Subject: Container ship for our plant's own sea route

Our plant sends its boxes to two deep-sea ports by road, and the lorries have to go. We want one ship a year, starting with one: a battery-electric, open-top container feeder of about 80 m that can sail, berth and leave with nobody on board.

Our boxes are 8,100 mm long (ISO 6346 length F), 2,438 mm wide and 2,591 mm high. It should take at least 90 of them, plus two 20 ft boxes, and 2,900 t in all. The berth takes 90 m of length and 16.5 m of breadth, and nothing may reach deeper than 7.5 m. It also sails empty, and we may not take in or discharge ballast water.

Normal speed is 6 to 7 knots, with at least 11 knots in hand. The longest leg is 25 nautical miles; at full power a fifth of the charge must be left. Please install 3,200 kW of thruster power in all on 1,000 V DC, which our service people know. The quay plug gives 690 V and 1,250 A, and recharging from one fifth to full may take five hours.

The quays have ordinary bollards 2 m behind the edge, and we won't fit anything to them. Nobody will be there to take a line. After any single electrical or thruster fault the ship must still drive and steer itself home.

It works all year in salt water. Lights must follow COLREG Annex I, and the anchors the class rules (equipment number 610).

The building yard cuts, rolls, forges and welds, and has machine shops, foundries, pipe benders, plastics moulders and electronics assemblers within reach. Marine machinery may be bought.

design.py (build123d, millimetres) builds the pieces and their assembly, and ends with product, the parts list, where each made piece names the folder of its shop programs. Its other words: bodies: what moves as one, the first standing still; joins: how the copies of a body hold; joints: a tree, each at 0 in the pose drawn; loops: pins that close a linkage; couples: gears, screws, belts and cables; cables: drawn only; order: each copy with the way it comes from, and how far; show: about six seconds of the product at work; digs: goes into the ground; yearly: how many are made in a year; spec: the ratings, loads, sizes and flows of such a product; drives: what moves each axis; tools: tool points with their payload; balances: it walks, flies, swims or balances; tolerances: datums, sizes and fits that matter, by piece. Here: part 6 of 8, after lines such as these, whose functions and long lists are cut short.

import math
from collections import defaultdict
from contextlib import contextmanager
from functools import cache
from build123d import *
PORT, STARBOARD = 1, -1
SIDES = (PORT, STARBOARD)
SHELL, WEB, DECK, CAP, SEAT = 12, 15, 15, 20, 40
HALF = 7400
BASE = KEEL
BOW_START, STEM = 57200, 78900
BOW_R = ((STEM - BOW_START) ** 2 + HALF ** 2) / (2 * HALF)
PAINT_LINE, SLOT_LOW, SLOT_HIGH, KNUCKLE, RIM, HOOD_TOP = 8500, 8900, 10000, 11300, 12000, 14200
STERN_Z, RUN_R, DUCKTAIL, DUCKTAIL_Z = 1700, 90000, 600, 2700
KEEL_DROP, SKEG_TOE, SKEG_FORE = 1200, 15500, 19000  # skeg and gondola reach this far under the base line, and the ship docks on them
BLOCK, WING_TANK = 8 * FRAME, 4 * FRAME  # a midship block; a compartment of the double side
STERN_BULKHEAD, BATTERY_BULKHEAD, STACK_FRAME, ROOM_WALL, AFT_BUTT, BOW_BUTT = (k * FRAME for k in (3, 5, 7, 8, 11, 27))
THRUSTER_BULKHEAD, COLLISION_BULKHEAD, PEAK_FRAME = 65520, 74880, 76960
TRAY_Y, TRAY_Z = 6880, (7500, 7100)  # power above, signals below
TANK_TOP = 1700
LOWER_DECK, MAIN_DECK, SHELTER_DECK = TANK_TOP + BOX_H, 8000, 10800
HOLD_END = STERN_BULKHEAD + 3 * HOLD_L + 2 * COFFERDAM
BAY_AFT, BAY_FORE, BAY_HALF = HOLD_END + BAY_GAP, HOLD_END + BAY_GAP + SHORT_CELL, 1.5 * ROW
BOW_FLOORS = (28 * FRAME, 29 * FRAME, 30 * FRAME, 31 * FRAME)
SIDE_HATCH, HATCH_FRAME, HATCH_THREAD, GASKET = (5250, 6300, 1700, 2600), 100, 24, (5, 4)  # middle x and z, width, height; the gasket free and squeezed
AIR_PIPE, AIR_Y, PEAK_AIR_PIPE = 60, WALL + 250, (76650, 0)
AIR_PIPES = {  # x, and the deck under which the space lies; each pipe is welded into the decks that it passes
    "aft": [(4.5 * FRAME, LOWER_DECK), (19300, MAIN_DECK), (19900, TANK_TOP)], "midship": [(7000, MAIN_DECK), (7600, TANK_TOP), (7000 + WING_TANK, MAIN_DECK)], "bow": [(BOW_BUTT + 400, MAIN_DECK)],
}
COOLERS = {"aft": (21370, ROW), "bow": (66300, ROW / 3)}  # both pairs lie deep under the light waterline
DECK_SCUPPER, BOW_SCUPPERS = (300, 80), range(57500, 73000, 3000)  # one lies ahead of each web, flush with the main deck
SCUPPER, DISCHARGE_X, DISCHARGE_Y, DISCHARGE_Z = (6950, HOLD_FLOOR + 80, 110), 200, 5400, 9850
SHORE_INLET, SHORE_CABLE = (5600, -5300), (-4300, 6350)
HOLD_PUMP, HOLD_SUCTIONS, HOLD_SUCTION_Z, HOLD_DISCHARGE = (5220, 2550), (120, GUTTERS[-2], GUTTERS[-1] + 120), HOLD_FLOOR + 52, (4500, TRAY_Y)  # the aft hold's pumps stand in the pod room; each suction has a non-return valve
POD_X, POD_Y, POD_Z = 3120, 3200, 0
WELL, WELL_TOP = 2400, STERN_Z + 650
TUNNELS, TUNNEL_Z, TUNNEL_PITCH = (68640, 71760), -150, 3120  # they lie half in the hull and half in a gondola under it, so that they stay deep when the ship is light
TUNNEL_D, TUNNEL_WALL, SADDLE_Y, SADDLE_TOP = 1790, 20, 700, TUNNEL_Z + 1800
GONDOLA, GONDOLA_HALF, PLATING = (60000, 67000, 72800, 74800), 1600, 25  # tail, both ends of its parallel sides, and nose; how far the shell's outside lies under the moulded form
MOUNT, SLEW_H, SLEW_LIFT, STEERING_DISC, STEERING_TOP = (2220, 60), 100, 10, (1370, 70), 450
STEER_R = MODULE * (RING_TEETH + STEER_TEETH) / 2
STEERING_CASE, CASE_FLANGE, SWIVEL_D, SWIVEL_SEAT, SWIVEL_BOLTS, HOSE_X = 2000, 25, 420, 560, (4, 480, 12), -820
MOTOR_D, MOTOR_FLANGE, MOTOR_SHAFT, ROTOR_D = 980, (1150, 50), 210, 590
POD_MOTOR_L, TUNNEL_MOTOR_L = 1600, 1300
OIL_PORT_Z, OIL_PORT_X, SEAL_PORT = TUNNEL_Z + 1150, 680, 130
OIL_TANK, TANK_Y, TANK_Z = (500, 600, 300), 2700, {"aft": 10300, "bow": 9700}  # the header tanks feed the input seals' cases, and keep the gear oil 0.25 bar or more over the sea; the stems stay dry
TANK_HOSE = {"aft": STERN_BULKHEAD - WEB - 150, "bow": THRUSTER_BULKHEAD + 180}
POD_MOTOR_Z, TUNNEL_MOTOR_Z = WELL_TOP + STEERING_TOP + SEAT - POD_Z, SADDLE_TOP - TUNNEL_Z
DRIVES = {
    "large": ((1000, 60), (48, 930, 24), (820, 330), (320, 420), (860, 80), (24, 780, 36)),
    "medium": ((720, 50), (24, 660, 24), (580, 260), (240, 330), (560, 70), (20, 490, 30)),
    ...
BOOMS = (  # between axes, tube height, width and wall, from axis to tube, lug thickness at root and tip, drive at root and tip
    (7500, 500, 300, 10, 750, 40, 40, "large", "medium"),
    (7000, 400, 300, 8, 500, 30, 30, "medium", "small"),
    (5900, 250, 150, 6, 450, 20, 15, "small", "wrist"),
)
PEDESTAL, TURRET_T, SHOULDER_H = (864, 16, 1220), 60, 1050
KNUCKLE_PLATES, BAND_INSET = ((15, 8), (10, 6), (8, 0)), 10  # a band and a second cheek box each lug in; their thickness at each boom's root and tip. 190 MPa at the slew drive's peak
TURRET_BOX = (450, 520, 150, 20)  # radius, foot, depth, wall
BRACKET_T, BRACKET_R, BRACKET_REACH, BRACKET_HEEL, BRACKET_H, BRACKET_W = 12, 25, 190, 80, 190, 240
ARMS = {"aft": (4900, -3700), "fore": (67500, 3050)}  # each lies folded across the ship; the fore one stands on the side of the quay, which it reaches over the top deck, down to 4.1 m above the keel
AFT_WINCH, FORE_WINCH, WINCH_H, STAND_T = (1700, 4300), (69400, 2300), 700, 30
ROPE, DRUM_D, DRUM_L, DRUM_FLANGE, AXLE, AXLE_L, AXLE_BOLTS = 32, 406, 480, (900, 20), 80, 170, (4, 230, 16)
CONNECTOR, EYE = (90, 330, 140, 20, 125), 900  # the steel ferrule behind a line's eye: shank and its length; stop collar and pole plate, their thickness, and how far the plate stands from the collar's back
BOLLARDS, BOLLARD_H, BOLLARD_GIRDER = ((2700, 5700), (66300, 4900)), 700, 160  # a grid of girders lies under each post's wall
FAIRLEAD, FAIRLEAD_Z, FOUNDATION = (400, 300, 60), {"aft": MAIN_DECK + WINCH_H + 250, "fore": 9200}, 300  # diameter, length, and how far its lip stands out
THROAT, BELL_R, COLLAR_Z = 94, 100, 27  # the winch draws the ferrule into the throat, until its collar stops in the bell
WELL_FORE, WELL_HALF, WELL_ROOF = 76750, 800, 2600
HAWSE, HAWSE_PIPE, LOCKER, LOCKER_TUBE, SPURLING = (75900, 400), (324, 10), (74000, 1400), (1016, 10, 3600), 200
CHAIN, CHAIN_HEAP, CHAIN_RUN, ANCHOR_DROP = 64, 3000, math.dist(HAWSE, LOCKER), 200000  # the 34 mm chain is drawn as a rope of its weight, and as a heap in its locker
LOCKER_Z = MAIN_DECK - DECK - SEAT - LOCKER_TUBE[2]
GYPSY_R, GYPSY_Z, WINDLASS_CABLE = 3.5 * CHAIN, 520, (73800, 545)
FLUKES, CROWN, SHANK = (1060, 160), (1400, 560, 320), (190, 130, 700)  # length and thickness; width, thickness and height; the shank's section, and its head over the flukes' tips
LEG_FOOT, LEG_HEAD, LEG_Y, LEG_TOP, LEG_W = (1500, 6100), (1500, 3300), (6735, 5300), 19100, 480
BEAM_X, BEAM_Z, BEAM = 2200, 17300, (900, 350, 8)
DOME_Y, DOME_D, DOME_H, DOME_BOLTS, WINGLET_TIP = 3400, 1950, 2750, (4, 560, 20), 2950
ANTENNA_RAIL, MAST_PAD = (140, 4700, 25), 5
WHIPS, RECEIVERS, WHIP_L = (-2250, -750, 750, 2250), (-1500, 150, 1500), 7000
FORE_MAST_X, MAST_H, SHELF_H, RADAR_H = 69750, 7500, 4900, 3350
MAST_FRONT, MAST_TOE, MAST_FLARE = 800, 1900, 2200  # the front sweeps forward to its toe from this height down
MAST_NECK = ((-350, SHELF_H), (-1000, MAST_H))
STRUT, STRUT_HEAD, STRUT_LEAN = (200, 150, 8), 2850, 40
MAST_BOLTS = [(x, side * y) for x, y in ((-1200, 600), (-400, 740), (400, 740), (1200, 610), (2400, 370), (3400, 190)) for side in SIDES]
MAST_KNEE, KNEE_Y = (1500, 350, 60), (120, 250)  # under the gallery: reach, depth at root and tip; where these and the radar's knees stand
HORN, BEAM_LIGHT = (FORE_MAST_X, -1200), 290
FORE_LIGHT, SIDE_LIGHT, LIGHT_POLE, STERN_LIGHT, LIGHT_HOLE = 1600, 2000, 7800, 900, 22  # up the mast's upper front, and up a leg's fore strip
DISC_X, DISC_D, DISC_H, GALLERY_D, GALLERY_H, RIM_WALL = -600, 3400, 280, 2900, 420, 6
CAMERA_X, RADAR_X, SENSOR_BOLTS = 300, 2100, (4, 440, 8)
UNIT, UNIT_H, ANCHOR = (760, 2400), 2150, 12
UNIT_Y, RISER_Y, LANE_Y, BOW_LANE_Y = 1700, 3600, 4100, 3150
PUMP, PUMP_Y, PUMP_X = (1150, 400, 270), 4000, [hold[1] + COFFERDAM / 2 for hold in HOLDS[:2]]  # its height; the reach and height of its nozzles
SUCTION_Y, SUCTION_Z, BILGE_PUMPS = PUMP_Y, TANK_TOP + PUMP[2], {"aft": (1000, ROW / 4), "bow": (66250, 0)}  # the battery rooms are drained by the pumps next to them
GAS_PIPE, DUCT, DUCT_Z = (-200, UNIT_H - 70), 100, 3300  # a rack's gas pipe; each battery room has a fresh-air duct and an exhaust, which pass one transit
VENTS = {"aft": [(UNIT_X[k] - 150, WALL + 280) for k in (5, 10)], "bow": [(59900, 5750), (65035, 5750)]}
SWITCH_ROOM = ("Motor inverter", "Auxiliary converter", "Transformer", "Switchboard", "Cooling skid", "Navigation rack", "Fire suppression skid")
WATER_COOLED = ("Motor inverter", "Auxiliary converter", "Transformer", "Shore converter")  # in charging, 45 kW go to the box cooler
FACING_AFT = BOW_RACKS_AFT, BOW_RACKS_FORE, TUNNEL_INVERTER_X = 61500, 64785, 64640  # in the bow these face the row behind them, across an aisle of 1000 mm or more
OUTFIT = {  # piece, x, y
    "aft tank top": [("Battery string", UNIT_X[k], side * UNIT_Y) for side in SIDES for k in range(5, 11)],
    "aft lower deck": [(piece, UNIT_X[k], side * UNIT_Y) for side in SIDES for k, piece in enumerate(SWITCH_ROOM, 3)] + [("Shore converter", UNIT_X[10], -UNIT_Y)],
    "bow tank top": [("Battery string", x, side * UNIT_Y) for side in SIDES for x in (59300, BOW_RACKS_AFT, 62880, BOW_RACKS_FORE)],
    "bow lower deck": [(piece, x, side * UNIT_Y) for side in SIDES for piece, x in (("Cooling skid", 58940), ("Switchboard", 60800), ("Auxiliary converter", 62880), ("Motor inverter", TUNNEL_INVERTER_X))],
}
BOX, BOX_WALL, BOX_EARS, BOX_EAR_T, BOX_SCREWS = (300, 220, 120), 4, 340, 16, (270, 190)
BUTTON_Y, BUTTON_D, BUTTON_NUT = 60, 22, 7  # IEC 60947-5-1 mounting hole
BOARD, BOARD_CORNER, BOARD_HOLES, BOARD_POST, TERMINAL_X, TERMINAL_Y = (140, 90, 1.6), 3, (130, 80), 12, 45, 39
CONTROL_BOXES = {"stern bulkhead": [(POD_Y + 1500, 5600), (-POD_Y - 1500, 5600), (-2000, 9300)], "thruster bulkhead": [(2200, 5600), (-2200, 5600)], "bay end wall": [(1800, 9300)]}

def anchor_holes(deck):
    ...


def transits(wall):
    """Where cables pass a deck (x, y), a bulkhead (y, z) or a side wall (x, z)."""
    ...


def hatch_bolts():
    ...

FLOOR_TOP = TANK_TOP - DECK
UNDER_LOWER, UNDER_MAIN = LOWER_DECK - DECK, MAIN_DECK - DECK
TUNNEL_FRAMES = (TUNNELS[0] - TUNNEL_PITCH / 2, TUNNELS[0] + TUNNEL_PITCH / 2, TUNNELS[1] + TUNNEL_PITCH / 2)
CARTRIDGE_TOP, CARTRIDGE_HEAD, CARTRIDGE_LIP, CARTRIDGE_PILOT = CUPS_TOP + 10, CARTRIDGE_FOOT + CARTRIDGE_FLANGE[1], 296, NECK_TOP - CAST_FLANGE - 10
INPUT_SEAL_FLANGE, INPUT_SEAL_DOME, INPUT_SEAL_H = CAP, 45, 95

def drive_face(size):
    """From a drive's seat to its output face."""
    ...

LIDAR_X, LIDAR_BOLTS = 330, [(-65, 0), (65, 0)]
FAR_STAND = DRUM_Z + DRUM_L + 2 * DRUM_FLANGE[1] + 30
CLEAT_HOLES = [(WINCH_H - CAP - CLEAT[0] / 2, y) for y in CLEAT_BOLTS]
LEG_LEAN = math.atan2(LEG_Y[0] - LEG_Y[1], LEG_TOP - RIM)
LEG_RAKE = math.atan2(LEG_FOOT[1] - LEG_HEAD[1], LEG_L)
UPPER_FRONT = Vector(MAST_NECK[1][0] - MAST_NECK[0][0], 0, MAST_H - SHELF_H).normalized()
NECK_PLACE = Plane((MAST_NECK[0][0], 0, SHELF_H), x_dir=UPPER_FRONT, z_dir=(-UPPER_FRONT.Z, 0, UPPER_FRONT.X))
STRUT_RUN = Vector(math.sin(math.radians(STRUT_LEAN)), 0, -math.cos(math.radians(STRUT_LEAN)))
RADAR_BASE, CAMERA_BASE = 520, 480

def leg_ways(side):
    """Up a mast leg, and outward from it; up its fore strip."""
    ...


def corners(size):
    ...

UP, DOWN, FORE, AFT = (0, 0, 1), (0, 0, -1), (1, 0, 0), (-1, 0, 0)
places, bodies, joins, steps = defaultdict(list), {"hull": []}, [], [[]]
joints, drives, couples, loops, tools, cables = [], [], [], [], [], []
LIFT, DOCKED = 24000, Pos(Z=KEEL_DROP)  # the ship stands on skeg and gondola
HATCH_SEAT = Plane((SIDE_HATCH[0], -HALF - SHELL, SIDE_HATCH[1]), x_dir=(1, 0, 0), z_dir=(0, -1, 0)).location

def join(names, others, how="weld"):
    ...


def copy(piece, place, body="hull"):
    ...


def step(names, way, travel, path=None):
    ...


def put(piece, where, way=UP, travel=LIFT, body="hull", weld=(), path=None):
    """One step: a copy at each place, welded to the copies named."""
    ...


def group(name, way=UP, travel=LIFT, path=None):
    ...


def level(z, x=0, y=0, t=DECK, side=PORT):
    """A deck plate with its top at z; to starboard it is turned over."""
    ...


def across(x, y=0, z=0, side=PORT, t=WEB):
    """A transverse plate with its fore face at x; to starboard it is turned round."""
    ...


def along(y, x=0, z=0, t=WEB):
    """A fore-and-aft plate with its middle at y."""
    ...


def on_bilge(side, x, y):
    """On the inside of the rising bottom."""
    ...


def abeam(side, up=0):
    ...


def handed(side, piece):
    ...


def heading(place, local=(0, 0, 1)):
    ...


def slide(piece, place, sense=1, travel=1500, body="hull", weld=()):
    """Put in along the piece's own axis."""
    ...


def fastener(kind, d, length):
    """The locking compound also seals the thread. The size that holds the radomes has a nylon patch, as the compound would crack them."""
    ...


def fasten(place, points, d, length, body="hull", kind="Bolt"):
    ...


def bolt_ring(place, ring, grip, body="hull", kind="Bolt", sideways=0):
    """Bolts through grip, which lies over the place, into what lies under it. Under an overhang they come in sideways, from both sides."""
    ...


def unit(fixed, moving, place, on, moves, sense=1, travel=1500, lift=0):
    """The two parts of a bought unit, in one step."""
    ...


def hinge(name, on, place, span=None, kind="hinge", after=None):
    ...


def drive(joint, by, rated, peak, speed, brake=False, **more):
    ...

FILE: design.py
def gondola(keel, cans):
    for side in SIDES:
        put("Aft tunnel scoop", Pos(TUNNELS[0], 0, TUNNEL_Z) * Rot(0, 0, 90 - 90 * side), abeam(side), 9000, weld=cans[0])
        put(handed(side, "fore tunnel scoop"), Pos(TUNNELS[1], 0, TUNNEL_Z), abeam(side), 9000, weld=cans[1])
    webs = [put("Gondola web", across(x, SHELL - GONDOLA_HALF, CAP - KEEL_DROP), DOWN, 3000, weld=plate) for x, plate in zip(TUNNEL_FRAMES[:2], keel)]
    sides = [put(handed(side, "gondola side"), Pos(), abeam(side), 9000, weld=[webs, cans]) for side in SIDES]
    put("Gondola floor", Pos(Z=-KEEL_DROP), DOWN, 3000, weld=[webs, sides])


def anchor_well(bulkhead):
    """With the hawse pipes, which lead from its roof through the forepeak to the deck."""
    with group("anchor well", DOWN):
        roof = put("Anchor well roof", level(WELL_ROOF + DECK))
        end = put("Anchor well end", across(WELL_FORE + WEB), DOWN, 3000, weld=roof)
        put("Anchor well side", [along(side * (WELL_HALF + WEB / 2)) for side in SIDES], DOWN, 3000, weld=[roof, end, bulkhead])
        put("Hawse pipe", [Pos(HAWSE[0], side * HAWSE[1], WELL_ROOF + DECK) for side in SIDES], weld=roof)
    join(roof, bulkhead)


def chain_way(side):
    """On deck at a hawse pipe, with x along the chain toward its locker."""
    return Plane((HAWSE[0], side * HAWSE[1], MAIN_DECK), x_dir=(LOCKER[0] - HAWSE[0], side * (LOCKER[1] - HAWSE[1]), 0), z_dir=UP).location


def gypsy_place(side):
    """With z along its shaft, toward the gear and motor, which lie inboard."""
    return chain_way(side) * Pos(CHAIN_RUN - GYPSY_R, 0, GYPSY_Z) * Rot(0, 0, 90 + 90 * side) * Rot(90, 0, 0)


def ground_tackle(deck):
    for side in SIDES:
        with group(handed(side, "chain locker").lower(), DOWN):
            foot = Pos(LOCKER[0], side * LOCKER[1], LOCKER_Z)
            floor = put("Chain locker floor", foot * Pos(Z=-CAP))
            locker = put("Chain locker", foot, weld=floor)
            join(put("Anchor chain", foot), floor, "rests")
            put("Deck pad", foot * Pos(Z=LOCKER_TUBE[2]), weld=[locker, deck])
        put("Chain stopper", chain_way(side), weld=deck)
        name, at = handed(side, "windlass").lower(), gypsy_place(side)
        windlass = [copy("Windlass case", at), copy("Windlass gypsy", at, name)]
        step(windlass, UP, LIFT)
        join(windlass[0], deck)
        hinge(name, "hull", at)
        drive(name, windlass, 12300, 18500, 38, True)
        anchor = handed(side, "anchor").lower()
        hinge(anchor, "hull", chain_way(side) * Pos(Z=GYPSY_Z) * Rot(180, 0, 0), [0, ANCHOR_DROP], "cord")
        couples.append({"follows": anchor, "drive": name, "ratio": round(math.radians(GYPSY_R), 3), "drum": windlass[1]})


servos = {}


UNFOLDED = {"slew": {"shoulder": -90, "elbow 1": -170}, "elbow 1": {"shoulder": -90}, "elbow 2": {"shoulder": -90, "elbow 1": -135}}  # an arm rises from its well before these joints move


def servo(name, size, seat, on, span, rated, speed, sense=1):
    """A drive bolted to its seat; returns the place of its output face."""
    title = size.capitalize()
    pair = unit(f"{title} drive case", f"{title} drive output", seat, on, name)
    bolt_ring(seat, DRIVES[size][1], DRIVES[size][0][1], on)
    servos[name] = (size, seat, on)
    arm, _, joint = name.partition(" arm ")
    hinge(name, on, seat * Rot(90 - 90 * sense, 0, 0), span, after={f"{arm} arm {first}": angle for first, angle in UNFOLDED.get(joint, {}).items()})
    drive(name, pair, rated, round(rated * 4 / 3), speed, True)
    return seat * Pos(Z=drive_face(size))


def mooring_arm(where, deck):
    name, at, sense = f"{where} arm", Pos(*ARMS[where], MAIN_DECK + SEAT) * Rot(0, 0, 90), -math.copysign(1, ARMS[where][1])
    with group(name):
        base = put("Deck pad", at * Pos(Z=-SEAT), weld=deck)
        post = put("Pedestal", at, weld=base)
        put("Pedestal ring", at * Pos(Z=PEDESTAL[2]), weld=post)
        body = f"{name} slew"
        face = servo(body, "large", at * Pos(Z=PEDESTAL[2] + SEAT), "hull", [-170, 170], 300000, 4)  # the controller steers each arm clear of masts, cargo and the hood's rim
        seat = face * Pos(0, TURRET_T / 2, TURRET_T + SHOULDER_H) * Rot(-90, 0, 0)
        with group(f"{name} turret", UP, 1500):
            base = put("Turret base", face, body=body)
            part = []
            for piece, depth in (("Turret cheek", TURRET_T), ("Turret band", TURRET_T + TURRET_BOX[2]), ("Turret back", TURRET_T + TURRET_BOX[2] + WEB)):
                part = put(piece, seat * Rot(0, 0, 90) * Pos(Z=-depth), body=body, weld=[part, [base] * (piece != "Turret band")])
        seat *= Rot(0, 0, 90 - 90 * sense)
        bolt_ring(face, DRIVES["large"][5], TURRET_T, body, sideways=1500)
        for title, joint, span, rated, speed, (length, _, width, _, start, root_t, tip_t, size, _), plates in zip(
                ("Main", "Middle", "Outer"), ("shoulder", "elbow 1", "elbow 2"), ([-90, 0], [-170, 0], [-170, 0]), (300000, 110000, 30000), (4, 5, 6), BOOMS, KNUCKLE_PLATES):
            face = servo(f"{name} {joint}", size, seat, body, span, rated, speed, sense)
            body, middle = f"{name} {joint}", root_t + width / 2
            with group(f"{name} {title.lower()} boom", heading(face), 1500):
                tube = put(f"{title} boom", face * Pos(start, 0, middle), body=body)
                for x, way in ((start, -1), (length - start, 1)):
                    end = face * Plane((x, 0, middle), x_dir=(0, 1, 0), z_dir=(way, 0, 0)).location
                    cap = slide(f"{title} boom cap", end, body=body, weld=tube)
                    join(slide("Grommet", end, travel=100, body=body), cap, "press")
                tip = face * Pos(length, 0, root_t + width) * Rot(0, 0, 180)
                lugs = slide(f"{title} root lug", face, -1, body=body, weld=tube), slide(f"{title} tip lug", tip, body=body, weld=tube)
                for end, place, lug_, t in zip(("root", "tip"), (face * Pos(Z=root_t), tip * Rot(180, 0, 0)), lugs, plates):
                    if t:
                        slide(f"{title} {end} cheek", place * Pos(Z=width), body=body, weld=[tube, slide(f"{title} {end} band", place, body=body, weld=lug_)])
            bolt_ring(face, DRIVES[size][5], root_t, body)
            seat = tip * Pos(Z=tip_t)
        lidar, outer_body = seat * Pos(LIDAR_X, 0, 0), body
        for joint, turn, span in (("wrist pitch", 90, [-90, 90]), ("wrist yaw", -90, [-90, 90]), ("wrist roll", 0, [-180, 180])):
            face = servo(f"{name} {joint}", "wrist", seat, body, span, 1500, 20) * Rot(0, 0, turn)
            body = f"{name} {joint}"
            if joint != "wrist roll":
                slide("Wrist bracket", face, body=body)
                bolt_ring(face * Rot(0, 0, 90), DRIVES["wrist"][5], BRACKET_T, body, sideways=300)
                seat = face * Plane((BRACKET_REACH, 0, BRACKET_H), x_dir=(0, 0, 1), z_dir=(1, 0, 0)).location
        gripper = slide("Magnet gripper", face, body=body)
        bolt_ring(face, DRIVES["wrist"][5], 15, body, "Stainless screw")
        slide("Lidar", lidar, body=outer_body)
        fasten(lidar * Pos(Z=10), LIDAR_BOLTS, 12, 30, outer_body)
    tools.append({"on": gripper, "at": list((DOCKED * face * Pos(Z=130)).position), "payload_kg": 50})


def winch(name, x, y, turn, deck):
    at = Pos(x, y, MAIN_DECK) * Rot(0, 0, turn) * Pos(-FAR_STAND / 2, 0, 0)
    seat = at * Pos(Z=WINCH_H) * Rot(0, 90, 0)
    with group(name):
        bed = put("Winch bed", at * Pos(-STAND_T - 50, -500, 0), weld=deck)
        put("Winch drive stand", seat * Pos(Z=-STAND_T), weld=bed)
        face = servo(name, "winch", seat, "hull", None, 15500, 56)
        far = face * Pos(Z=DRUM_FLANGE[1] + DRUM_L)
        with group(f"{name} drum", heading(seat), 1500):
            barrel = put("Drum barrel", face * Pos(Z=DRUM_FLANGE[1]), body=name)
            slide("Drum drive flange", face, -1, body=name, weld=barrel)
            flange = slide("Drum axle flange", far, body=name, weld=barrel)
            axle = slide("Drum axle", far, body=name, weld=flange)
        bolt_ring(face, DRIVES["winch"][5], DRUM_FLANGE[1], name)
        slide("Winch cleat", seat * Pos(Z=FAR_STAND - STAND_T), weld=bed)
        slide("Winch bearing stand", seat * Pos(Z=FAR_STAND))
        fasten(seat * Pos(Z=FAR_STAND + STAND_T), CLEAT_HOLES, 24, 55)
        bearing = seat * Pos(Z=FAR_STAND + STAND_T)
        join(unit("Drum bearing housing", "Drum bearing inner", bearing, "hull", name)[1], axle, "press")
        bolt_ring(bearing, AXLE_BOLTS, 22, kind="Screw")
        line = copy("Mooring line", face * Pos(Z=DRUM_FLANGE[1]), name)
        steps[-1].append({"put": [line], "in_place": "wound"})  # its end is made fast to the axle's flange; here it only lies between the flanges


def mooring_gear(where, deck):
    (x, y), (bollard_x, bollard_y) = (AFT_WINCH, BOLLARDS[0]) if where == "aft" else (FORE_WINCH, BOLLARDS[1])
    for side in SIDES:
        winch(f"{where} {handed(side, 'winch').lower()}", x, side * y, 90 * side if where == "aft" else 0, deck)
        part = deck
        for piece, z in (("Bollard plate", 0), ("Bollard post", CAP), ("Bollard plate", CAP + BOLLARD_H)):
            part = put(piece, Pos(bollard_x, side * bollard_y, MAIN_DECK + z), weld=part)
    mooring_arm(where, deck)


def fairlead(where, side):
    """Square to the shell, with z outboard; forward its lip lies in the slot."""
    if where == "aft":
        return Plane((SHELL, side * AFT_WINCH[1], FAIRLEAD_Z[where]), x_dir=(0, -1, 0), z_dir=AFT).location
    angle = math.asin((FORE_WINCH[0] - BOW_START) / BOW_R)
    out = Vector(math.sin(angle), side * math.cos(angle), 0)
    return Plane(Vector(BOW_START, side * (HALF - BOW_R), FAIRLEAD_Z[where]) + out * (BOW_R - 30), x_dir=Vector(UP).cross(out), z_dir=out).location


def line_end(where, side):
    """The connector lies in the fairlead's throat with its pole plate outboard, where the magnet takes it; the eye hangs from its neck."""
    return fairlead(where, side) * Pos(0, (CONNECTOR[0] - THROAT) / 2, COLLAR_Z)


def fore_deck_gear(deck):
    control_boxes("bay end wall", BAY_FORE + WEB, 1)
    mooring_gear("fore", deck)
    put("Bow fairlead", [fairlead("fore", side) for side in SIDES], weld=deck)


def outfit(deck):
    z = TANK_TOP if "tank top" in deck else LOWER_DECK
    for piece, x, y in OUTFIT[deck]:
        put(piece, Pos(x, y, z) * Rot(0, 0, 180 * (x in FACING_AFT)))
    fasten(Pos(Z=z + CAP), anchor_holes(deck), ANCHOR, 35, kind="Stainless screw")


box_places = defaultdict(list)


def control_boxes(wall, x, sense):
    for k, (y, z) in enumerate(CONTROL_BOXES[wall]):
        at = Plane((x, y, z), x_dir=(0, sense, 0), z_dir=(sense, 0, 0)).location
        box_places[wall].append(at)
        with group(f"control box {k + 1} on the {wall}", heading(at), 600):
            put("Control box", at)
            slide("Stop board", at * Pos(Z=BOARD_POST), travel=300)
            fasten(at * Pos(Z=BOARD_POST + BOARD[2]), corners(BOARD_HOLES), 3, 8, kind="Screw")
            with group(f"lid {k + 1} on the {wall}", heading(at), 300):
                put("Control box lid", at * Pos(Z=BOX[2]))
                slide("Emergency stop button", at * Pos(0, BUTTON_Y, BOX[2] + BOX_WALL), travel=100)
                slide("Button lock nut", at * Pos(0, BUTTON_Y, BOX[2] - BUTTON_NUT), -1, 100)
            fasten(at * Pos(Z=BOX[2] + BOX_WALL), corners(BOX_SCREWS), 6, 16, kind="Screw")
        fasten(at * Pos(Z=BOX_EAR_T), [(side * BOX_EARS / 2, 0) for side in SIDES], 12, 30)


FORE_STRIP_X = LEG_FOOT[1] - 120


def side_light(side):
    """Where its bracket meets the fore strip's outer face."""
    up, _, way, ahead = leg_ways(side)
    return Vector(FORE_STRIP_X, side * LEG_Y[0], RIM) + up * 10 + way * SIDE_LIGHT + ahead * SHELL * (side == STARBOARD)

def stern_mast():
    beams = []
    for side in SIDES:
        up, out, _, ahead = leg_ways(side)
        foot = Vector(0, side * LEG_Y[0], RIM)
        with group(handed(side, "mast leg").lower()):
            sides = []
            for offset_ in (-LEG_W / 2, LEG_W / 2 - SHELL):
                corner = foot + out * offset_ - up * (offset_ * math.tan(LEG_LEAN))
                sides.append(put("Leg side", Plane(corner + out * SHELL * (side == PORT), x_dir=(1, 0, 0), z_dir=-out * side).location, out, 2000, weld=aft[f"cap {side}"]))
                if len(sides) == 1:
                    strips = []
                    for piece, x, rake in (("Leg aft strip", LEG_FOOT[0] + 30, 0), ("Leg fore strip", FORE_STRIP_X, LEG_RAKE)):
                        way = up * math.cos(rake) - Vector(math.sin(rake), 0, 0)
                        strips.append(put(piece, Plane(foot + Vector(x, 0, 0) + up * 10, x_dir=way, z_dir=way.cross(out)).location, out, 2000, weld=sides))
            join(sides[1], strips)
            put("Side light", Pos(side_light(side)) * Rot(0, 0, math.degrees(math.atan2(ahead.Y, ahead.X))), ahead, 1000, weld=strips[1])
            winglet = put("Winglet", level(LEG_TOP + SEAT, t=SEAT, side=side), weld=sides)
            knee_y = LEG_Y[1] - LEG_W / 2 / math.cos(LEG_LEAN)
            put("Winglet knee", [across(x, knee_y, LEG_TOP, side, CAP) for x in (LEG_HEAD[0] + 100, BEAM_X + 550)], abeam(-side), 3000, weld=[winglet, sides[0]])
        beams.append(put("Crossbeam", Pos(BEAM_X, 0, BEAM_Z) * Rot(0, 0, 90 - 90 * side), AFT, 4000, weld=[sides[0], beams]))
        put("Dome post", Pos(BEAM_X, side * DOME_Y, BEAM_Z + BEAM[1] / 2), abeam(-side), 1000, weld=[beams[-1], winglet])
        top = Pos(BEAM_X, side * DOME_Y, LEG_TOP + SEAT)
        put("Satellite dome", top, UP, 3000)
        bolt_ring(top * Rot(180, 0, 0), DOME_BOLTS, SEAT)
    rail = Pos(BEAM_X, 0, BEAM_Z + BEAM[1] / 2)
    put("Antenna rail", rail, UP, 500, weld=beams)
    put("Whip antenna", [rail * Pos(0, y, ANTENNA_RAIL[2]) for y in WHIPS], UP, 500)
    put("Satellite receiver", [rail * Pos(0, y, ANTENNA_RAIL[2]) for y in RECEIVERS], UP, 500)
    put("Aft masthead light", rail * Pos(X=BEAM_LIGHT), FORE, 1500, weld=beams)


MAST = Pos(FORE_MAST_X, 0, HOOD_TOP + MAST_PAD + CAP)
MASTHEAD = NECK_PLACE.origin + UPPER_FRONT * FORE_LIGHT
UNDER_PEAK = [(0, 0, 50), (-2200, 0, 0), (0, 0, 4000)]


def fore_mast():
    put("Mast pad", MAST * Pos(Z=-CAP - MAST_PAD), path=UNDER_PEAK)
    with group("fore mast", path=UNDER_PEAK):
        foot = put("Mast foot", MAST * Pos(Z=-CAP))
        sides = [put("Port mast side", MAST, weld=foot)]
        back, front, shelf, neck = (put(piece, MAST * place, abeam(STARBOARD), 2000, weld=sides) for piece, place in (
            ("Mast back", Pos()), ("Mast front", Pos()), ("Camera shelf", Pos(Z=SHELF_H - SHELL)), ("Mast upper front", NECK_PLACE.location)))
        sides.append(put("Starboard mast side", MAST, abeam(STARBOARD, 0.1), 2000, weld=[foot, back, front, shelf, neck]))
        put("Mast strut", MAST * Plane((MAST_FRONT, 0, STRUT_HEAD), x_dir=(-STRUT_RUN.Z, 0, STRUT_RUN.X), z_dir=STRUT_RUN).location, (1, 0, 1), 3000, weld=[front, foot])
        put("Fore masthead light", MAST * Pos(MASTHEAD), FORE, 3000, weld=neck)
        knees = put("Radar knee", [MAST * along(side * KNEE_Y[1], MAST_FRONT, RADAR_H - SHELL, SHELL) for side in SIDES], FORE, 3000, weld=front)
        put("Radar shelf", MAST * Pos(RADAR_X, 0, RADAR_H - SHELL) * Rot(0, 0, 180), FORE, 3000, weld=knees)
        z, under = MAST_H, [sides, put("Gallery knee", [MAST * along(side * KNEE_Y[0], MAST_NECK[1][0], MAST_H, SHELL) for side in SIDES], FORE, 3000, weld=neck)]
        for piece, height in (("Gallery floor", SHELL), ("Gallery wall", GALLERY_H), ("Disc plate", SHELL), ("Disc rim", DISC_H), ("Disc plate", SHELL)):
            under = put(piece, MAST * Pos(DISC_X, 0, z), UP, 1000, weld=under)
            z += height
    for side in SIDES:  # they come from aft, past the mast and under the hood's peak
        put(fastener("Bolt", 20, 65), [MAST * Pos(x, y) for x, y in MAST_BOLTS if side * y > 0], path=[(0, 0, 75), (-3000, side * 1200, 1200), (-3500, 0, 0), (0, 0, LIFT)])
    put("Masthead lidar", MAST * Pos(DISC_X, 0, z), UP, 1000)
    bolt_ring(MAST * Pos(DISC_X, 0, z), SENSOR_BOLTS, 13, kind="Stainless bolt")
    for name, fixed, moving, seat, height, torque, speed in (("radar", "Radar gear", "Radar antenna", MAST * Pos(RADAR_X, 0, RADAR_H), RADAR_BASE, 45, 144), ("camera", "Camera base", "Camera ball", MAST * Pos(CAMERA_X, 0, SHELF_H), CAMERA_BASE, 55, 60)):
        drive(name, unit(fixed, moving, seat, "hull", name, travel=500, lift=height), torque, 2 * torque, speed)
        bolt_ring(seat, SENSOR_BOLTS, 13, kind="Stainless bolt", sideways=200)
        hinge(name, "hull", seat)


def finish_ship():
    slide("Side hatch gasket", HATCH_SEAT * Pos(Z=(GASKET[1] - GASKET[0]) / 2))
    slide("Side hatch", HATCH_SEAT * Pos(Z=GASKET[1]))
    fasten(HATCH_SEAT * Pos(Z=GASKET[1] + SHELL), hatch_bolts(), 16, 50, kind="Screw")
    mooring_gear("aft", aft["deck"])
    stern_mast()
    fore_mast()
    for where, piece in (("aft", "Stern fairlead"), ("fore", "Bow fairlead")):
        for k, side in enumerate(SIDES):
            join(slide("Line connector", line_end(where, side), travel=1000), f"{piece}-{k + 1}", "rests")


# ---------------------------------------------------------------- cables and pipes

PIPE, FIRE = "zinc steel", "#b8452f paint"
POWER, AUXILIARY, SIGNAL, HOSE, COOLANT, EARTH, LINE = "orange rubber", "black rubber", "grey plastic", "black rubber", "#2f6fc0 rubber", "#9ab52a plastic", "#d8c878 plastic"
END_Y, SLEW_TAIL = UNIT_Y + UNIT[1] / 2, MAIN_DECK + PEDESTAL[2] + 2 * SEAT - DRIVES["large"][2][1] - DRIVES["large"][3][1]


def cable(d, finish, *corners_, side=PORT, body="hull", bend=4):
    """Straight runs between corners, rounded to so many diameters. A corner is a point, or (body, point)."""
    owners = [c[0] if isinstance(c[0], str) else body for c in [tuple(c) for c in corners_]]
    points = [Vector(p.X, side * p.Y, p.Z) + DOCKED.position for p in [Vector(c[1] if isinstance(tuple(c)[0], str) else c) for c in corners_]]
    ways = [(b - a).normalized() for a, b in zip(points, points[1:])]
    through = [(owners[0], points[0], ways[0])]
    for owner, point, before, after in zip(owners[1:], points[1:], ways, ways[1:]):
        back = bend * d * math.tan(math.radians(before.get_angle(after)) / 2)
        through += [(owner, point - before * back, before), (owner, point + after * back, after)][:2 if back > 1 else 1]
    through.append((owners[-1], points[-1], ways[-1]))
    cables.append({"d": d, "finish": finish, "through": [[owner, [round(v, 1) for v in point], [round(v, 4) for v in way]] for owner, point, way in through]})


def unit_x(deck, piece):
    return next(x for name, x, _ in OUTFIT[deck] if name == piece)


def lane(d, finish, x0, x1, y, z, side):
    """From one cabinet's end to another's."""
    cable(d, finish, (x0, END_Y, z), (x0, y, z), (x1, y, z), (x1, END_Y, z), side=side)


def strand(k, count=11):
    """A cable's place in a transit."""
    return 85 * math.cos(math.tau * k / count), 85 * math.sin(math.tau * k / count)


def gland(box, k):
    """The way into a control box from below, to the terminals of its board."""
    return [(box * Pos(TERMINAL_X * k, y, z)).position for y, z in ((-400, 40), (-75, 40), (-TERMINAL_Y - 2, BOARD_POST + 6))]


def mirrored(points, side):
    return [(p.X, side * p.Y, p.Z) for p in points]


def battery_cables(side):
    for deck, room in (("aft tank top", "aft lower deck"), ("bow tank top", "bow lower deck")):
        board = unit_x(room, "Switchboard")
        for k, x in enumerate(x for _, x, y in OUTFIT[deck] if y > 0):
            z, riser = LOWER_DECK + 400 + 90 * k, RISER_Y
            feed = [(x, END_Y, TANK_TOP + 1800), (x, riser, TANK_TOP + 1800), (x, riser, z)]
            cable(50, POWER, *feed, *([(x, LANE_Y + 200, z), (board + 200, LANE_Y + 200, z), (board + 200, END_Y, z)] if x != board else [(x, END_Y, z)]), side=side)
            data = [(x + 30, END_Y, TANK_TOP + 1900), (x + 30, riser + 65, TANK_TOP + 1900), (x + 30, riser + 65, z + 45)]  # to its BMS
            cable(10, SIGNAL, *data, *([(x + 30, LANE_Y + 200, z + 45), (board + 280, LANE_Y + 200, z + 45), (board + 280, END_Y, z + 45)] if x != board else [(x + 30, END_Y, z + 45)]), side=side)


def battery_room_pipes(side):
    """Each room's fresh air, its exhaust from the racks' gas pipes, its fire gas and its bilge suction."""
    skid, z, lane_y, riser = unit_x("aft lower deck", "Fire suppression skid"), TANK_TOP + GAS_PIPE[1], LANE_Y + 200, RISER_Y
    manifold = (skid, END_Y, LOWER_DECK + 1750)
    for where, wall, ends in (("aft", ROOM_WALL, (BATTERY_BULKHEAD, ROOM_WALL)), ("bow", BOW_FLOORS[2], (HOLD_END, BOW_FLOORS[2]))):
        for k, (vent, y) in enumerate(VENTS[where]):
            racks, way = [x for _, x, v in OUTFIT[f"{where} tank top"] if v > 0 and (x > wall) == k], SIDES[k]
            out, fresh, junction = vent - DUCT / 2, vent + DUCT / 2, lane_y + 3 * DUCT
            for x in (rack + GAS_PIPE[0] * (-1 if rack in FACING_AFT else 1) for rack in racks):
                cable(DUCT, PIPE, (x, END_Y, z), *[(x, lane_y, z), (out, lane_y, z)] * (x != out), (out, junction + 10, z), side=side, bend=3)
            rise = lambda x: [(x, y + 170, DUCT_Z), (x, y, DUCT_Z + 700)] * (where == "aft") + [(x, y, MAIN_DECK + 100)]
            cable(DUCT, PIPE, (out, junction, z), *([(out, 5000, z), (out, 5600, DUCT_Z)] if where == "aft" else [(out, y, z)]), *rise(out), side=side, bend=3)
            cable(DUCT, PIPE, *([(fresh, 5600, TANK_TOP + 300), (fresh, 5600, DUCT_Z)] if where == "aft" else [(fresh, y, TANK_TOP + 300)]), *rise(fresh), side=side, bend=3)
            x = racks[k - 1 if where == "aft" else 0] - 60
            if where == "aft":
                feed = [(skid, lane_y + 40 * way, manifold[2]), (x, lane_y + 40 * way, manifold[2]), (x, riser, manifold[2])]
            else:
                tray, low, high, turn = TRAY_Y + 55 * way, transits("aft hold wall")[1][1] + 60 * way, TRAY_Z[1] - 50, HOLD_END + 500 + 50 * way
                feed = [(skid, 4600, manifold[2]), (skid, 5400, low), (skid, tray, low), (skid, tray, high), (turn, tray, high), (turn, lane_y + 400 + 50 * way, high), (x, lane_y + 400 + 50 * way, high), (x, riser, high)]
            cable(32, FIRE, manifold, *feed, (x, riser, UNDER_LOWER - 250), side=side)
            y, x = SUCTION_Y + 40 * way, ends[k] + 400
            pump_x = THRUSTER_BULKHEAD + 190 - 30 * way
            start = [(PUMP_X[0] - 255, y, SUCTION_Z)] if where == "aft" else [(BILGE_PUMPS["bow"][0] - PUMP[1], 0, BASE + PUMP[2]), (pump_x - 100, 0, BASE + PUMP[2]), (pump_x - 100, 0, SUCTION_Z), (pump_x, 600, SUCTION_Z), (pump_x + 100, y, SUCTION_Z)]
            cable(40, PIPE, *start, (x, y, SUCTION_Z), (x, y, TANK_TOP + 25), side=side, bend=3)


def fan_cables(side):
    """They go up to the vent heads beside the ducts."""
    wall_x, z = transits("aft hold wall")[0]
    aft_source, bow_source, tray, high = unit_x("aft lower deck", "Auxiliary converter"), unit_x("bow lower deck", "Auxiliary converter"), TRAY_Y - 50, TRAY_Z[0] + 60
    for way, (x, y), (bow_x, bow_y) in zip((-1, 1), VENTS["aft"], VENTS["bow"]):
        start, u, lane_y = aft_source + 15 * way, wall_x + 30 + 15 * way, LANE_Y + 1780 - 15 * way
        cable(12, AUXILIARY, (start, END_Y, z + 80), (start, lane_y, z + 80), (u, lane_y, z + 80), (u, tray, z + 80), (u, tray, high), (x, tray, high), (x, y + 80, high), (x, y + 80, MAIN_DECK + 100), side=side)
        start = bow_source + 15 * way
        cable(12, AUXILIARY, (start, END_Y, z + 100), (start, bow_y - 80, z + 100), (bow_x, bow_y - 80, z + 100), (bow_x, bow_y - 80, MAIN_DECK + 100), side=side)


def bilge_pipes():
    """The holds' pumps discharge through the slot, the others through a freeing port or scupper."""
    for side in SIDES:
        (x, y), (u, v), z, drop = HOLD_PUMP, HOLD_DISCHARGE, LOWER_DECK + PUMP[2], STERN_BULKHEAD - 310
        (inner, outer), low = (y - way * DUCT / 2 for way in SIDES), HOLD_SUCTION_Z - 800
        ways = ([(drop, HOLD_SUCTIONS[0], z), (drop, inner, z), (x + 400, inner, z)], [(drop, HOLD_SUCTIONS[1], z)], [(drop, HOLD_SUCTIONS[2], low), (drop, outer, low), (drop, outer, z), (x + 400, outer, z)])
        for lane_y, way in zip(HOLD_SUCTIONS, ways):
            cable(DUCT, PIPE, (STERN_BULKHEAD, lane_y, HOLD_SUCTION_Z), (drop, lane_y, HOLD_SUCTION_Z), *way, side=side, bend=3)
        cable(DUCT, PIPE, (x - 400, y, z), (u, y, z), (u, y, 6400), (u, v, 6400), (u, v, DISCHARGE_Z), (u, HALF - 50, DISCHARGE_Z), side=side, bend=3)
        for where, x0 in (("aft", 0), *[("midship", AFT_BUTT + k * BLOCK) for k in range(2)]):  # the air pipes
            for x, z in AIR_PIPES[where]:
                if z < MAIN_DECK:
                    cable(AIR_PIPE, PIPE, (x0 + x, AIR_Y, z - DECK), (x0 + x, AIR_Y, MAIN_DECK + 1000), side=side)
        for x in PUMP_X:
            u = x + DISCHARGE_X
            cable(100, PIPE, (x, PUMP_Y + PUMP[1], SUCTION_Z), (x, PUMP_Y + 650, SUCTION_Z), (u, DISCHARGE_Y, SUCTION_Z), (u, DISCHARGE_Y, DISCHARGE_Z), (u, HALF - 50, DISCHARGE_Z), side=side)
        (x, y), (u, v), z = BILGE_PUMPS["aft"], transits("aft mooring deck")[2], STERN_Z + PUMP[2]
        cable(50, PIPE, (x + PUMP[1], y, z), (x + 620, y, z), (x + 620, y, 6800), (u, v - 55, 6800), (u, v - 55, MAIN_DECK + 120), (700, 1500, MAIN_DECK + 120), (0, 1500, MAIN_DECK + 120), side=side, bend=3)
    x, (hole_x, hole_y), (u, v), z = BILGE_PUMPS["bow"][0], COOLERS["bow"], transits("bow mooring deck")[3], MAIN_DECK + 150
    cable(50, PIPE, (x + PUMP[1], 0, BASE + PUMP[2]), (x + 620, 0, BASE + PUMP[2]), (x + 620, 0, 2400), (hole_x + 70, hole_y, 3200), (hole_x + 70, hole_y, 6800), (u, v + 55, 6800), (u, v + 55, z), (67300, 5200, z),
          (BOW_SCUPPERS[3], 6050, MAIN_DECK + 40), side=STARBOARD, bend=3)


def aft_cables(side):
    inverter, converter, transformer, board, cooling, rack, fire = (unit_x("aft lower deck", piece) for piece in SWITCH_ROOM)
    z = transits("stern bulkhead")[0][1]
    lane(80, POWER, board - 200, inverter + 200, LANE_Y + 500, z + 650, side)
    lane(50, POWER, board - 200, converter + 250, LANE_Y + 250, z + 450, side)
    lane(50, AUXILIARY, converter + 250, transformer, LANE_Y - 300, z - 700, side)
    for k, x in enumerate((cooling, rack - 250, fire)):
        lane(20, AUXILIARY, transformer + 100 - 50 * k, x, LANE_Y + 500 + 50 * k, z - 1000 - 50 * k, side)
    for k, x in enumerate((inverter, converter, board)):  # the network
        lane(10, SIGNAL, rack + 100 + 30 * k, x + 100, LANE_Y + 750 + 30 * k, z + 300 + 30 * k, side)
    lane(10, SIGNAL, inverter + 250, converter - 250, LANE_Y - 250, z + 150, side)  # the stop loop goes on to the steering's and the power pack's drivers
    terminal = POD_X + MOTOR_D / 2 + 120
    cable(70, POWER, (inverter - 100, END_Y, z), (inverter - 100, POD_Y, z), (terminal, POD_Y, z), (terminal, POD_Y, POD_Z + POD_MOTOR_Z + POD_MOTOR_L - 310), side=side)

    def aft_feed(k, d, finish, source, *way):
        """Through the stern bulkhead; way begins with the x at which the cable leaves the bundle."""
        y, height = LANE_Y + strand(k)[0], z + strand(k)[1]
        rest = [tuple(height if v is None else v for v in p) for p in way[1:]]
        cable(d, finish, (source - 30 * k, END_Y, height), (source - 30 * k, y, height), (way[0], y, height), *rest, side=side)

    top = WELL_TOP + STEERING_TOP + SEAT + 675
    for k, sense in enumerate(SIDES):
        x, y = POD_X + side * sense * 190, POD_Y + sense * STEER_R
        aft_feed(k, 22, AUXILIARY, converter, 5000, (4600, y, None), (x, y, None), (x, y, top))
    aft_feed(2, 18, AUXILIARY, converter, 5200, (5200, 900, None), (POD_X + 220, 900, None), (POD_X + 220, 900, STERN_Z + 1100))
    x, y = BILGE_PUMPS["aft"]
    aft_feed(8, 18, AUXILIARY, converter, 4800, (4800, y, None), (x, y, None), (x, y, STERN_Z + PUMP[0]))
    x, y = HOLD_PUMP
    aft_feed(9, 22, AUXILIARY, converter, x + 80, (x + 80, y + 450, None), (x + 80, y + 450, LOWER_DECK + 950), (x + 80, y + 170, LOWER_DECK + 950))
    x, low = POD_X + HOSE_X + 35, WELL_TOP + STEERING_TOP - 30  # the pitch encoder's signal, from the swivel's slip ring
    aft_feed(10, 10, SIGNAL, converter, x, (x, POD_Y, None), (x, POD_Y, low), (POD_X - 260, POD_Y, low))
    (x, y), drum = transits("aft mooring deck")[2], servos["aft port winch"][1].position
    aft_feed(3, 28, AUXILIARY, converter, 5400, (5400, y, None), (5400, y, 7000), (x, y, 7000), (x, y, drum.Z), (x, drum.Y - 340, drum.Z), (drum.X + 140, drum.Y - 340, drum.Z))
    aft_feed(7, 18, SIGNAL, rack, 5700, (5700, LEG_Y[0], None), (3000, LEG_Y[0], None), (3000, LEG_Y[0], RIM + 100), (BEAM_X, LEG_Y[1], LEG_TOP - 150), (BEAM_X, LEG_Y[1], LEG_TOP + 140), (BEAM_X, DOME_Y + 350, LEG_TOP + 140))
    top, beam = LEG_TOP + SEAT + 40, BEAM_Z + BEAM[1] / 2 + 40
    light = side_light(side)
    cable(10, AUXILIARY, (3000, side * LEG_Y[0], RIM + 100), light - leg_ways(side)[3] * 300, light)
    x = BEAM_X + BEAM_LIGHT + 130  # one side feeds the aft masthead light, the other the stern light
    cable(10, AUXILIARY, (BEAM_X, LEG_Y[1], top), (x, DOME_Y + 600, top), (x, WINGLET_TIP - 60, top), (x, WINGLET_TIP - 60, beam), (x, 400, beam), (BEAM_X + BEAM_LIGHT, 57, beam), side=side)
    for k, source in ((1, rack), (-1, inverter + 300)):
        way = mirrored(gland(box_places["stern bulkhead"][side == STARBOARD], k), side)
        aft_feed(5 if k > 0 else 6, 10, SIGNAL, source, 5950 + 40 * k, (5950 + 40 * k, way[0][1], None), (5950 + 40 * k, *way[0][1:]), *way)
    if side == STARBOARD:
        x, y = ARMS["aft"]
        aft_feed(4, 32, AUXILIARY, converter, 5550, (5550, LANE_Y - 85, 6800), (x, 85 - y, 6800), (x, 85 - y, SLEW_TAIL))
        x, y = transits("aft mooring deck")[1]
        for k, source in ((1, rack + 300), (-1, converter - 300)):
            way = mirrored(gland(box_places["stern bulkhead"][2], k), side)
            cable(10, SIGNAL, (source, END_Y, z + 15 * k), (source, LANE_Y, z + 15 * k), (x, LANE_Y, z + 15 * k), (x, way[0][1], z + 15 * k), (x, *way[0][1:]), *way, side=side)
        shore, (y, height) = unit_x("aft lower deck", "Shore converter"), SHORE_CABLE
        lane(80, POWER, shore, board, LANE_Y + 900, z + 200, side)
        cable(80, POWER, (*SHORE_INLET, MAIN_DECK + 100), (*SHORE_INLET, height), (SHORE_INLET[0], y, height), (shore + 200, y, height), (shore + 200, -END_Y, height))
    else:
        end = UNIT_Y - UNIT[1] / 2
        cable(70, POWER, (board, end, z), (board, -end, z))
        cable(10, SIGNAL, (converter, end, z), (converter, -end, z))  # the deck's stop loop, to the winches' and the arm's drivers in both converters; the steering's aren't on it
    cable(22, AUXILIARY, (transformer - 100, END_Y, z - 1100), (transformer - 100, PUMP_Y + 800, z - 1100), (AFT_BUTT - 500, PUMP_Y + 800, z - 1100), (AFT_BUTT - 500, PUMP_Y, z), (PUMP_X[0], PUMP_Y, z), (PUMP_X[0], PUMP_Y, TANK_TOP + PUMP[0]), side=side)


def passage_cables(side):
    """Along the trays of the double side, to the bow switchboard."""
    (power_x, z), (signal_x, _) = transits("aft hold wall")[:2]
    board, turn = unit_x("bow lower deck", "Switchboard"), HOLD_END + 700
    for d, finish, source, x, tray, dy, dz, end_z in ((80, POWER, "Switchboard", power_x, TRAY_Z[0], 60, 0, 6200), (18, SIGNAL, "Navigation rack", signal_x, TRAY_Z[1], 0, 0, 5800)):
        start, y = unit_x("aft lower deck", source) + 100, LANE_Y + 1500 + 2 * dy
        cable(d, finish, (start, END_Y, z - dy), (start, y, z - dy), (x + dz, y, z - dy), (x + dz, TRAY_Y + dy, z - dy), (x + dz, TRAY_Y + dy, tray + dz), (turn + 2 * dy, TRAY_Y + dy, tray + dz),
              (turn + 2 * dy, LANE_Y + 600, tray + dz), (turn + 2 * dy, LANE_Y + 600, end_z), (board - 200, LANE_Y + 600, end_z), (board - 200, END_Y, end_z), side=side)
    start, y, height = unit_x("aft lower deck", "Auxiliary converter") - 200, TRAY_Y - 50, TRAY_Z[0] - 60
    cable(22, AUXILIARY, (start, END_Y, z + 50), (start, LANE_Y + 1700, z + 50), (power_x - 60, LANE_Y + 1700, z + 50), (power_x - 60, y, z + 50), (power_x - 60, y, height), (PUMP_X[1], y, height),
          (PUMP_X[1], PUMP_Y, height), (PUMP_X[1], PUMP_Y, TANK_TOP + PUMP[0]), side=side)


def bow_cables(side):
    board, converter, inverter = (unit_x("bow lower deck", piece) for piece in ("Switchboard", "Auxiliary converter", "Motor inverter"))
    (motor_y, z), (bundle_y, _) = transits("thruster bulkhead")[:2]
    lane(70, POWER, board + 200, inverter - 200, LANE_Y + 200, z + 600, side)
    lane(50, POWER, board + 100, converter - 200, LANE_Y - 700, z + 400, side)
    for k, x in enumerate((converter, inverter)):  # the network
        lane(10, SIGNAL, board - 50 * k, x - 100, LANE_Y + 300 + 30 * k, z + 250 + 30 * k, side)
    x, y = TUNNELS[side == STARBOARD], MOTOR_D / 2 + 120
    cable(65, POWER, (inverter + UNIT[0] / 2 - 20, motor_y, z), (THRUSTER_BULKHEAD + 600, motor_y, z), (TUNNEL_FRAMES[0], y, z), (x, y, z), (x, y, SADDLE_TOP + TUNNEL_MOTOR_L - 310), side=side)

    def bow_feed(k, d, finish, source, *way):
        y, height = bundle_y + strand(k)[0], z + strand(k)[1]
        rest = [tuple(height if v is None else v for v in p) for p in way[1:]]
        cable(d, finish, (source + 35 * k, END_Y, height), (source + 35 * k, y, height), (way[0], y, height), *rest, side=side)

    (x, y), drum = transits("bow mooring deck")[3], servos["fore port winch"][1].position
    bow_feed(0, 28, AUXILIARY, converter, x, (x, y, None), (x, y, drum.Z), (drum.X - 340, y, drum.Z), (drum.X - 340, drum.Y - 140, drum.Z))
    x, y = WINDLASS_CABLE
    bow_feed(9, 22, AUXILIARY, converter, TUNNEL_FRAMES[2] - 400, (TUNNEL_FRAMES[2] - 400, y, None), (x, y, None), (x, y, MAIN_DECK + GYPSY_Z - 160))
    for k, source in ((1, board), (-1, inverter)):
        way, x = mirrored(gland(box_places["thruster bulkhead"][side == STARBOARD], k), side), THRUSTER_BULKHEAD + 300 + 40 * k
        bow_feed(7 if k > 0 else 6, 10, SIGNAL, source, x, (x, way[0][1], None), (x, *way[0][1:]), *way)
    if side == PORT:
        x, y = ARMS["fore"]
        bow_feed(1, 32, AUXILIARY, converter, x - 700, (x, y - 85, None), (x, y - 85, SLEW_TAIL))
        x = transits("bow mooring deck")[1][0]
        for k, source in ((1, board), (-1, converter)):
            way = mirrored(gland(box_places["bay end wall"][0], k), side)
            bow_feed(2 if k > 0 else 3, 10, SIGNAL, source, x, (x, way[0][1], None), (x, *way[0][1:]), *way)
        cable(10, SIGNAL, (converter, UNIT_Y - UNIT[1] / 2, z + 700), (converter, UNIT[1] / 2 - UNIT_Y, z + 700))  # the deck's stop loop, through both converters
    else:
        (x, y), (hole_x, hole_y) = BILGE_PUMPS["bow"], COOLERS["bow"]
        bow_feed(1, 18, AUXILIARY, converter, hole_x - 70, (hole_x - 70, hole_y, None), (hole_x - 70, hole_y, 2600), (x, y, 2000), (x, y, BASE + PUMP[0]))
        x, y = HORN
        bow_feed(8, 10, AUXILIARY, board, x + 35, (x + 35, 60, None), (x + 35, 60, KNUCKLE), (x, -y, KNUCKLE), (x, -y, HOOD_TOP))
        top = MAST_H + SHELL + GALLERY_H
        for k, way in enumerate(([(50, RADAR_H - 200), (RADAR_X, RADAR_H - 200), (RADAR_X, RADAR_H)], [(0, SHELF_H - 900), (CAMERA_X, SHELF_H - 400), (CAMERA_X, SHELF_H)],
                                 [(-50, SHELF_H - 1200), (-700, SHELF_H), (-1500, MAST_H - 200), (-1500, top - 200), (DISC_X, top - 200), (DISC_X, top + 8 + DISC_H + SHELL)],
                                 [(-25, SHELF_H - 1100), (-550, SHELF_H), (MASTHEAD.X - 250, MASTHEAD.Z - 60), (MASTHEAD.X, MASTHEAD.Z)])):
            x = FORE_MAST_X + way[0][0]
            bow_feed(2 + k, 14, SIGNAL, board, x, (x, 0, None), *[(MAST * Pos(u, 0, v)).position for u, v in way])


def coolant_hoses(side):
    """Flow and return are drawn as one hose."""
    outlet = LOWER_DECK + 1100
    for end, wall, x_wall in (("aft", "stern bulkhead", STERN_BULKHEAD), ("bow", "thruster bulkhead", THRUSTER_BULKHEAD)):
        room = f"{end} lower deck"
        skid, (y_wall, z_wall) = unit_x(room, "Cooling skid"), transits(wall)[0]
        for k, x in enumerate(x for _, x, y in OUTFIT[f"{end} tank top"] if y > 0):
            y, z, start = LANE_Y - 40 + 35 * k, 6400, skid - 300 + 40 * k
            cable(25, COOLANT, (start, END_Y, outlet), (start, y, outlet), (start, y, z), (x + 60, y, z), (x + 60, RISER_Y, z - 400), (x + 60, RISER_Y, TANK_TOP + 1600), (x + 60, END_Y, TANK_TOP + 1600), side=side)
        for k, x in enumerate(x for piece, x, y in OUTFIT[room] if y * side > 0 and piece in WATER_COOLED):
            lane(40, COOLANT, skid + 120 + 45 * k, x - 300, LANE_Y + 1000 + 45 * k, outlet - 300 - 45 * k, side)
        away, (x, y) = math.copysign(1, x_wall - skid), COOLERS[end]

        def to_wall(k):
            start, y_lane, z, turn = skid + 10 + 50 * k, LANE_Y + 1250 + 50 * k, z_wall + 70 * k, x_wall - away * 310
            return (start, END_Y, outlet), (start, y_lane, outlet), (start + away * 600, y_lane, z + 200 * k), (turn, y_lane, z + 200 * k), (turn, y_wall + 700, z + 200 * k), (turn, y_wall + 300, z), (turn, y_wall, z)

        if end == "aft":
            motor_x, top, (u, v), inlet = POD_X + 250, POD_Z + POD_MOTOR_Z + POD_MOTOR_L, transits("aft tank top")[0], on_bilge(PORT, x, y) * Pos(Z=900)
            cable(40, COOLANT, *to_wall(1), (4700, y_wall, z_wall + 70), (4700, POD_Y + 200, top + 400), (motor_x, POD_Y + 200, top + 400), (motor_x, POD_Y + 200, top), side=side)
            cable(40, COOLANT, (skid - 40, END_Y, outlet), (skid - 40, LANE_Y + 1300, outlet), (u, LANE_Y + 1300, outlet), (u, v, outlet), (u, v, FLOOR_TOP - 130), (inlet * Pos(Z=240)).position, inlet.position, side=side, bend=3)
        else:
            motor_x = TUNNELS[side == STARBOARD] - 250
            cable(40, COOLANT, *to_wall(1), (motor_x, y_wall, z_wall + 70), (motor_x, 200, z_wall + 70), (motor_x, 200, SADDLE_TOP + TUNNEL_MOTOR_L), side=side)
            cable(40, COOLANT, *to_wall(-1), (x, y_wall, z_wall - 70), (x, y, z_wall - 1000), (x, y, BASE + 900), side=side)
    lane(20, AUXILIARY, unit_x("bow lower deck", "Auxiliary converter") - 300, unit_x("bow lower deck", "Cooling skid") + 300, LANE_Y - 700, LOWER_DECK + 600, side)


def oil_hoses(side):
    """From the header tanks to the pod's swivel and, through the tunnel's stem, to its input seal."""
    x, z = POD_X + HOSE_X - 35, WELL_TOP + STEERING_TOP - 60
    cable(16, HOSE, (TANK_HOSE["aft"], TANK_Y, TANK_Z["aft"] - OIL_TANK[1] / 2), (TANK_HOSE["aft"], TANK_Y, 6600), (x, TANK_Y, 6600), (x, POD_Y, 6000), (x, POD_Y, z), (POD_X - 260, POD_Y, z), side=side)
    x, port = TUNNELS[side == STARBOARD], -side
    cable(16, HOSE, (TANK_HOSE["bow"], TANK_Y, TANK_Z["bow"] - OIL_TANK[1] / 2), (TANK_HOSE["bow"], TANK_Y, 5000), (x + port * OIL_PORT_X, TANK_Y, 5000), (x + port * OIL_PORT_X, 0, 4500),
          (x + port * OIL_PORT_X, 0, OIL_PORT_Z), (x + port * SEAL_PORT, 0, OIL_PORT_Z), (x + port * SEAL_PORT, 0, TUNNEL_Z + CARTRIDGE_TOP + INPUT_SEAL_DOME), side=side)


def mooring_lines(side):
    """From each drum's top layer to the connector in its fairlead, and the eye that hangs from this."""
    z = MAIN_DECK + WINCH_H + DRUM_D / 2 + 2.5 * ROPE
    for where, drum in (("aft", AFT_WINCH), ("fore", FORE_WINCH)):
        end = line_end(where, PORT)
        cable(ROPE, LINE, (*drum, z), *[(end * Pos(Z=-CONNECTOR[1] - run)).position for run in (500, 0)], side=side)
        cable(ROPE, LINE, *[(end * Pos(x, y, CONNECTOR[4] / 2)).position for x, y in ((ROPE / 2, -ROPE), (200, -EYE), (-200, -EYE), (-ROPE / 2, -ROPE))], side=side, bend=3)

def anchor_chains(side):
    """From the heap in the locker, over gypsy and roller, down the hawse pipe to the shank's head."""
    top = MAIN_DECK + GYPSY_Z + GYPSY_R
    cable(CHAIN, PIPE, (*LOCKER, LOCKER_Z + CHAIN_HEAP), (*LOCKER, top), (*HAWSE, top), (handed(side, "anchor").lower(), (*HAWSE, WELL_ROOF + SHANK[2])), side=side, bend=GYPSY_R / CHAIN)


def antenna_cables():
    inside_beam = BEAM_Z + BEAM[1] / 2 - 150
    for k, y in enumerate(sorted(WHIPS + RECEIVERS)):
        x, dome_y = BEAM_X + 5 * (k % 4) - 7.5, math.copysign(DOME_Y, y)
        cable(5, SIGNAL, (x, dome_y, LEG_TOP + SEAT), (x, dome_y, inside_beam), (x, y, inside_beam), (x, y, BEAM_Z + BEAM[1] / 2))
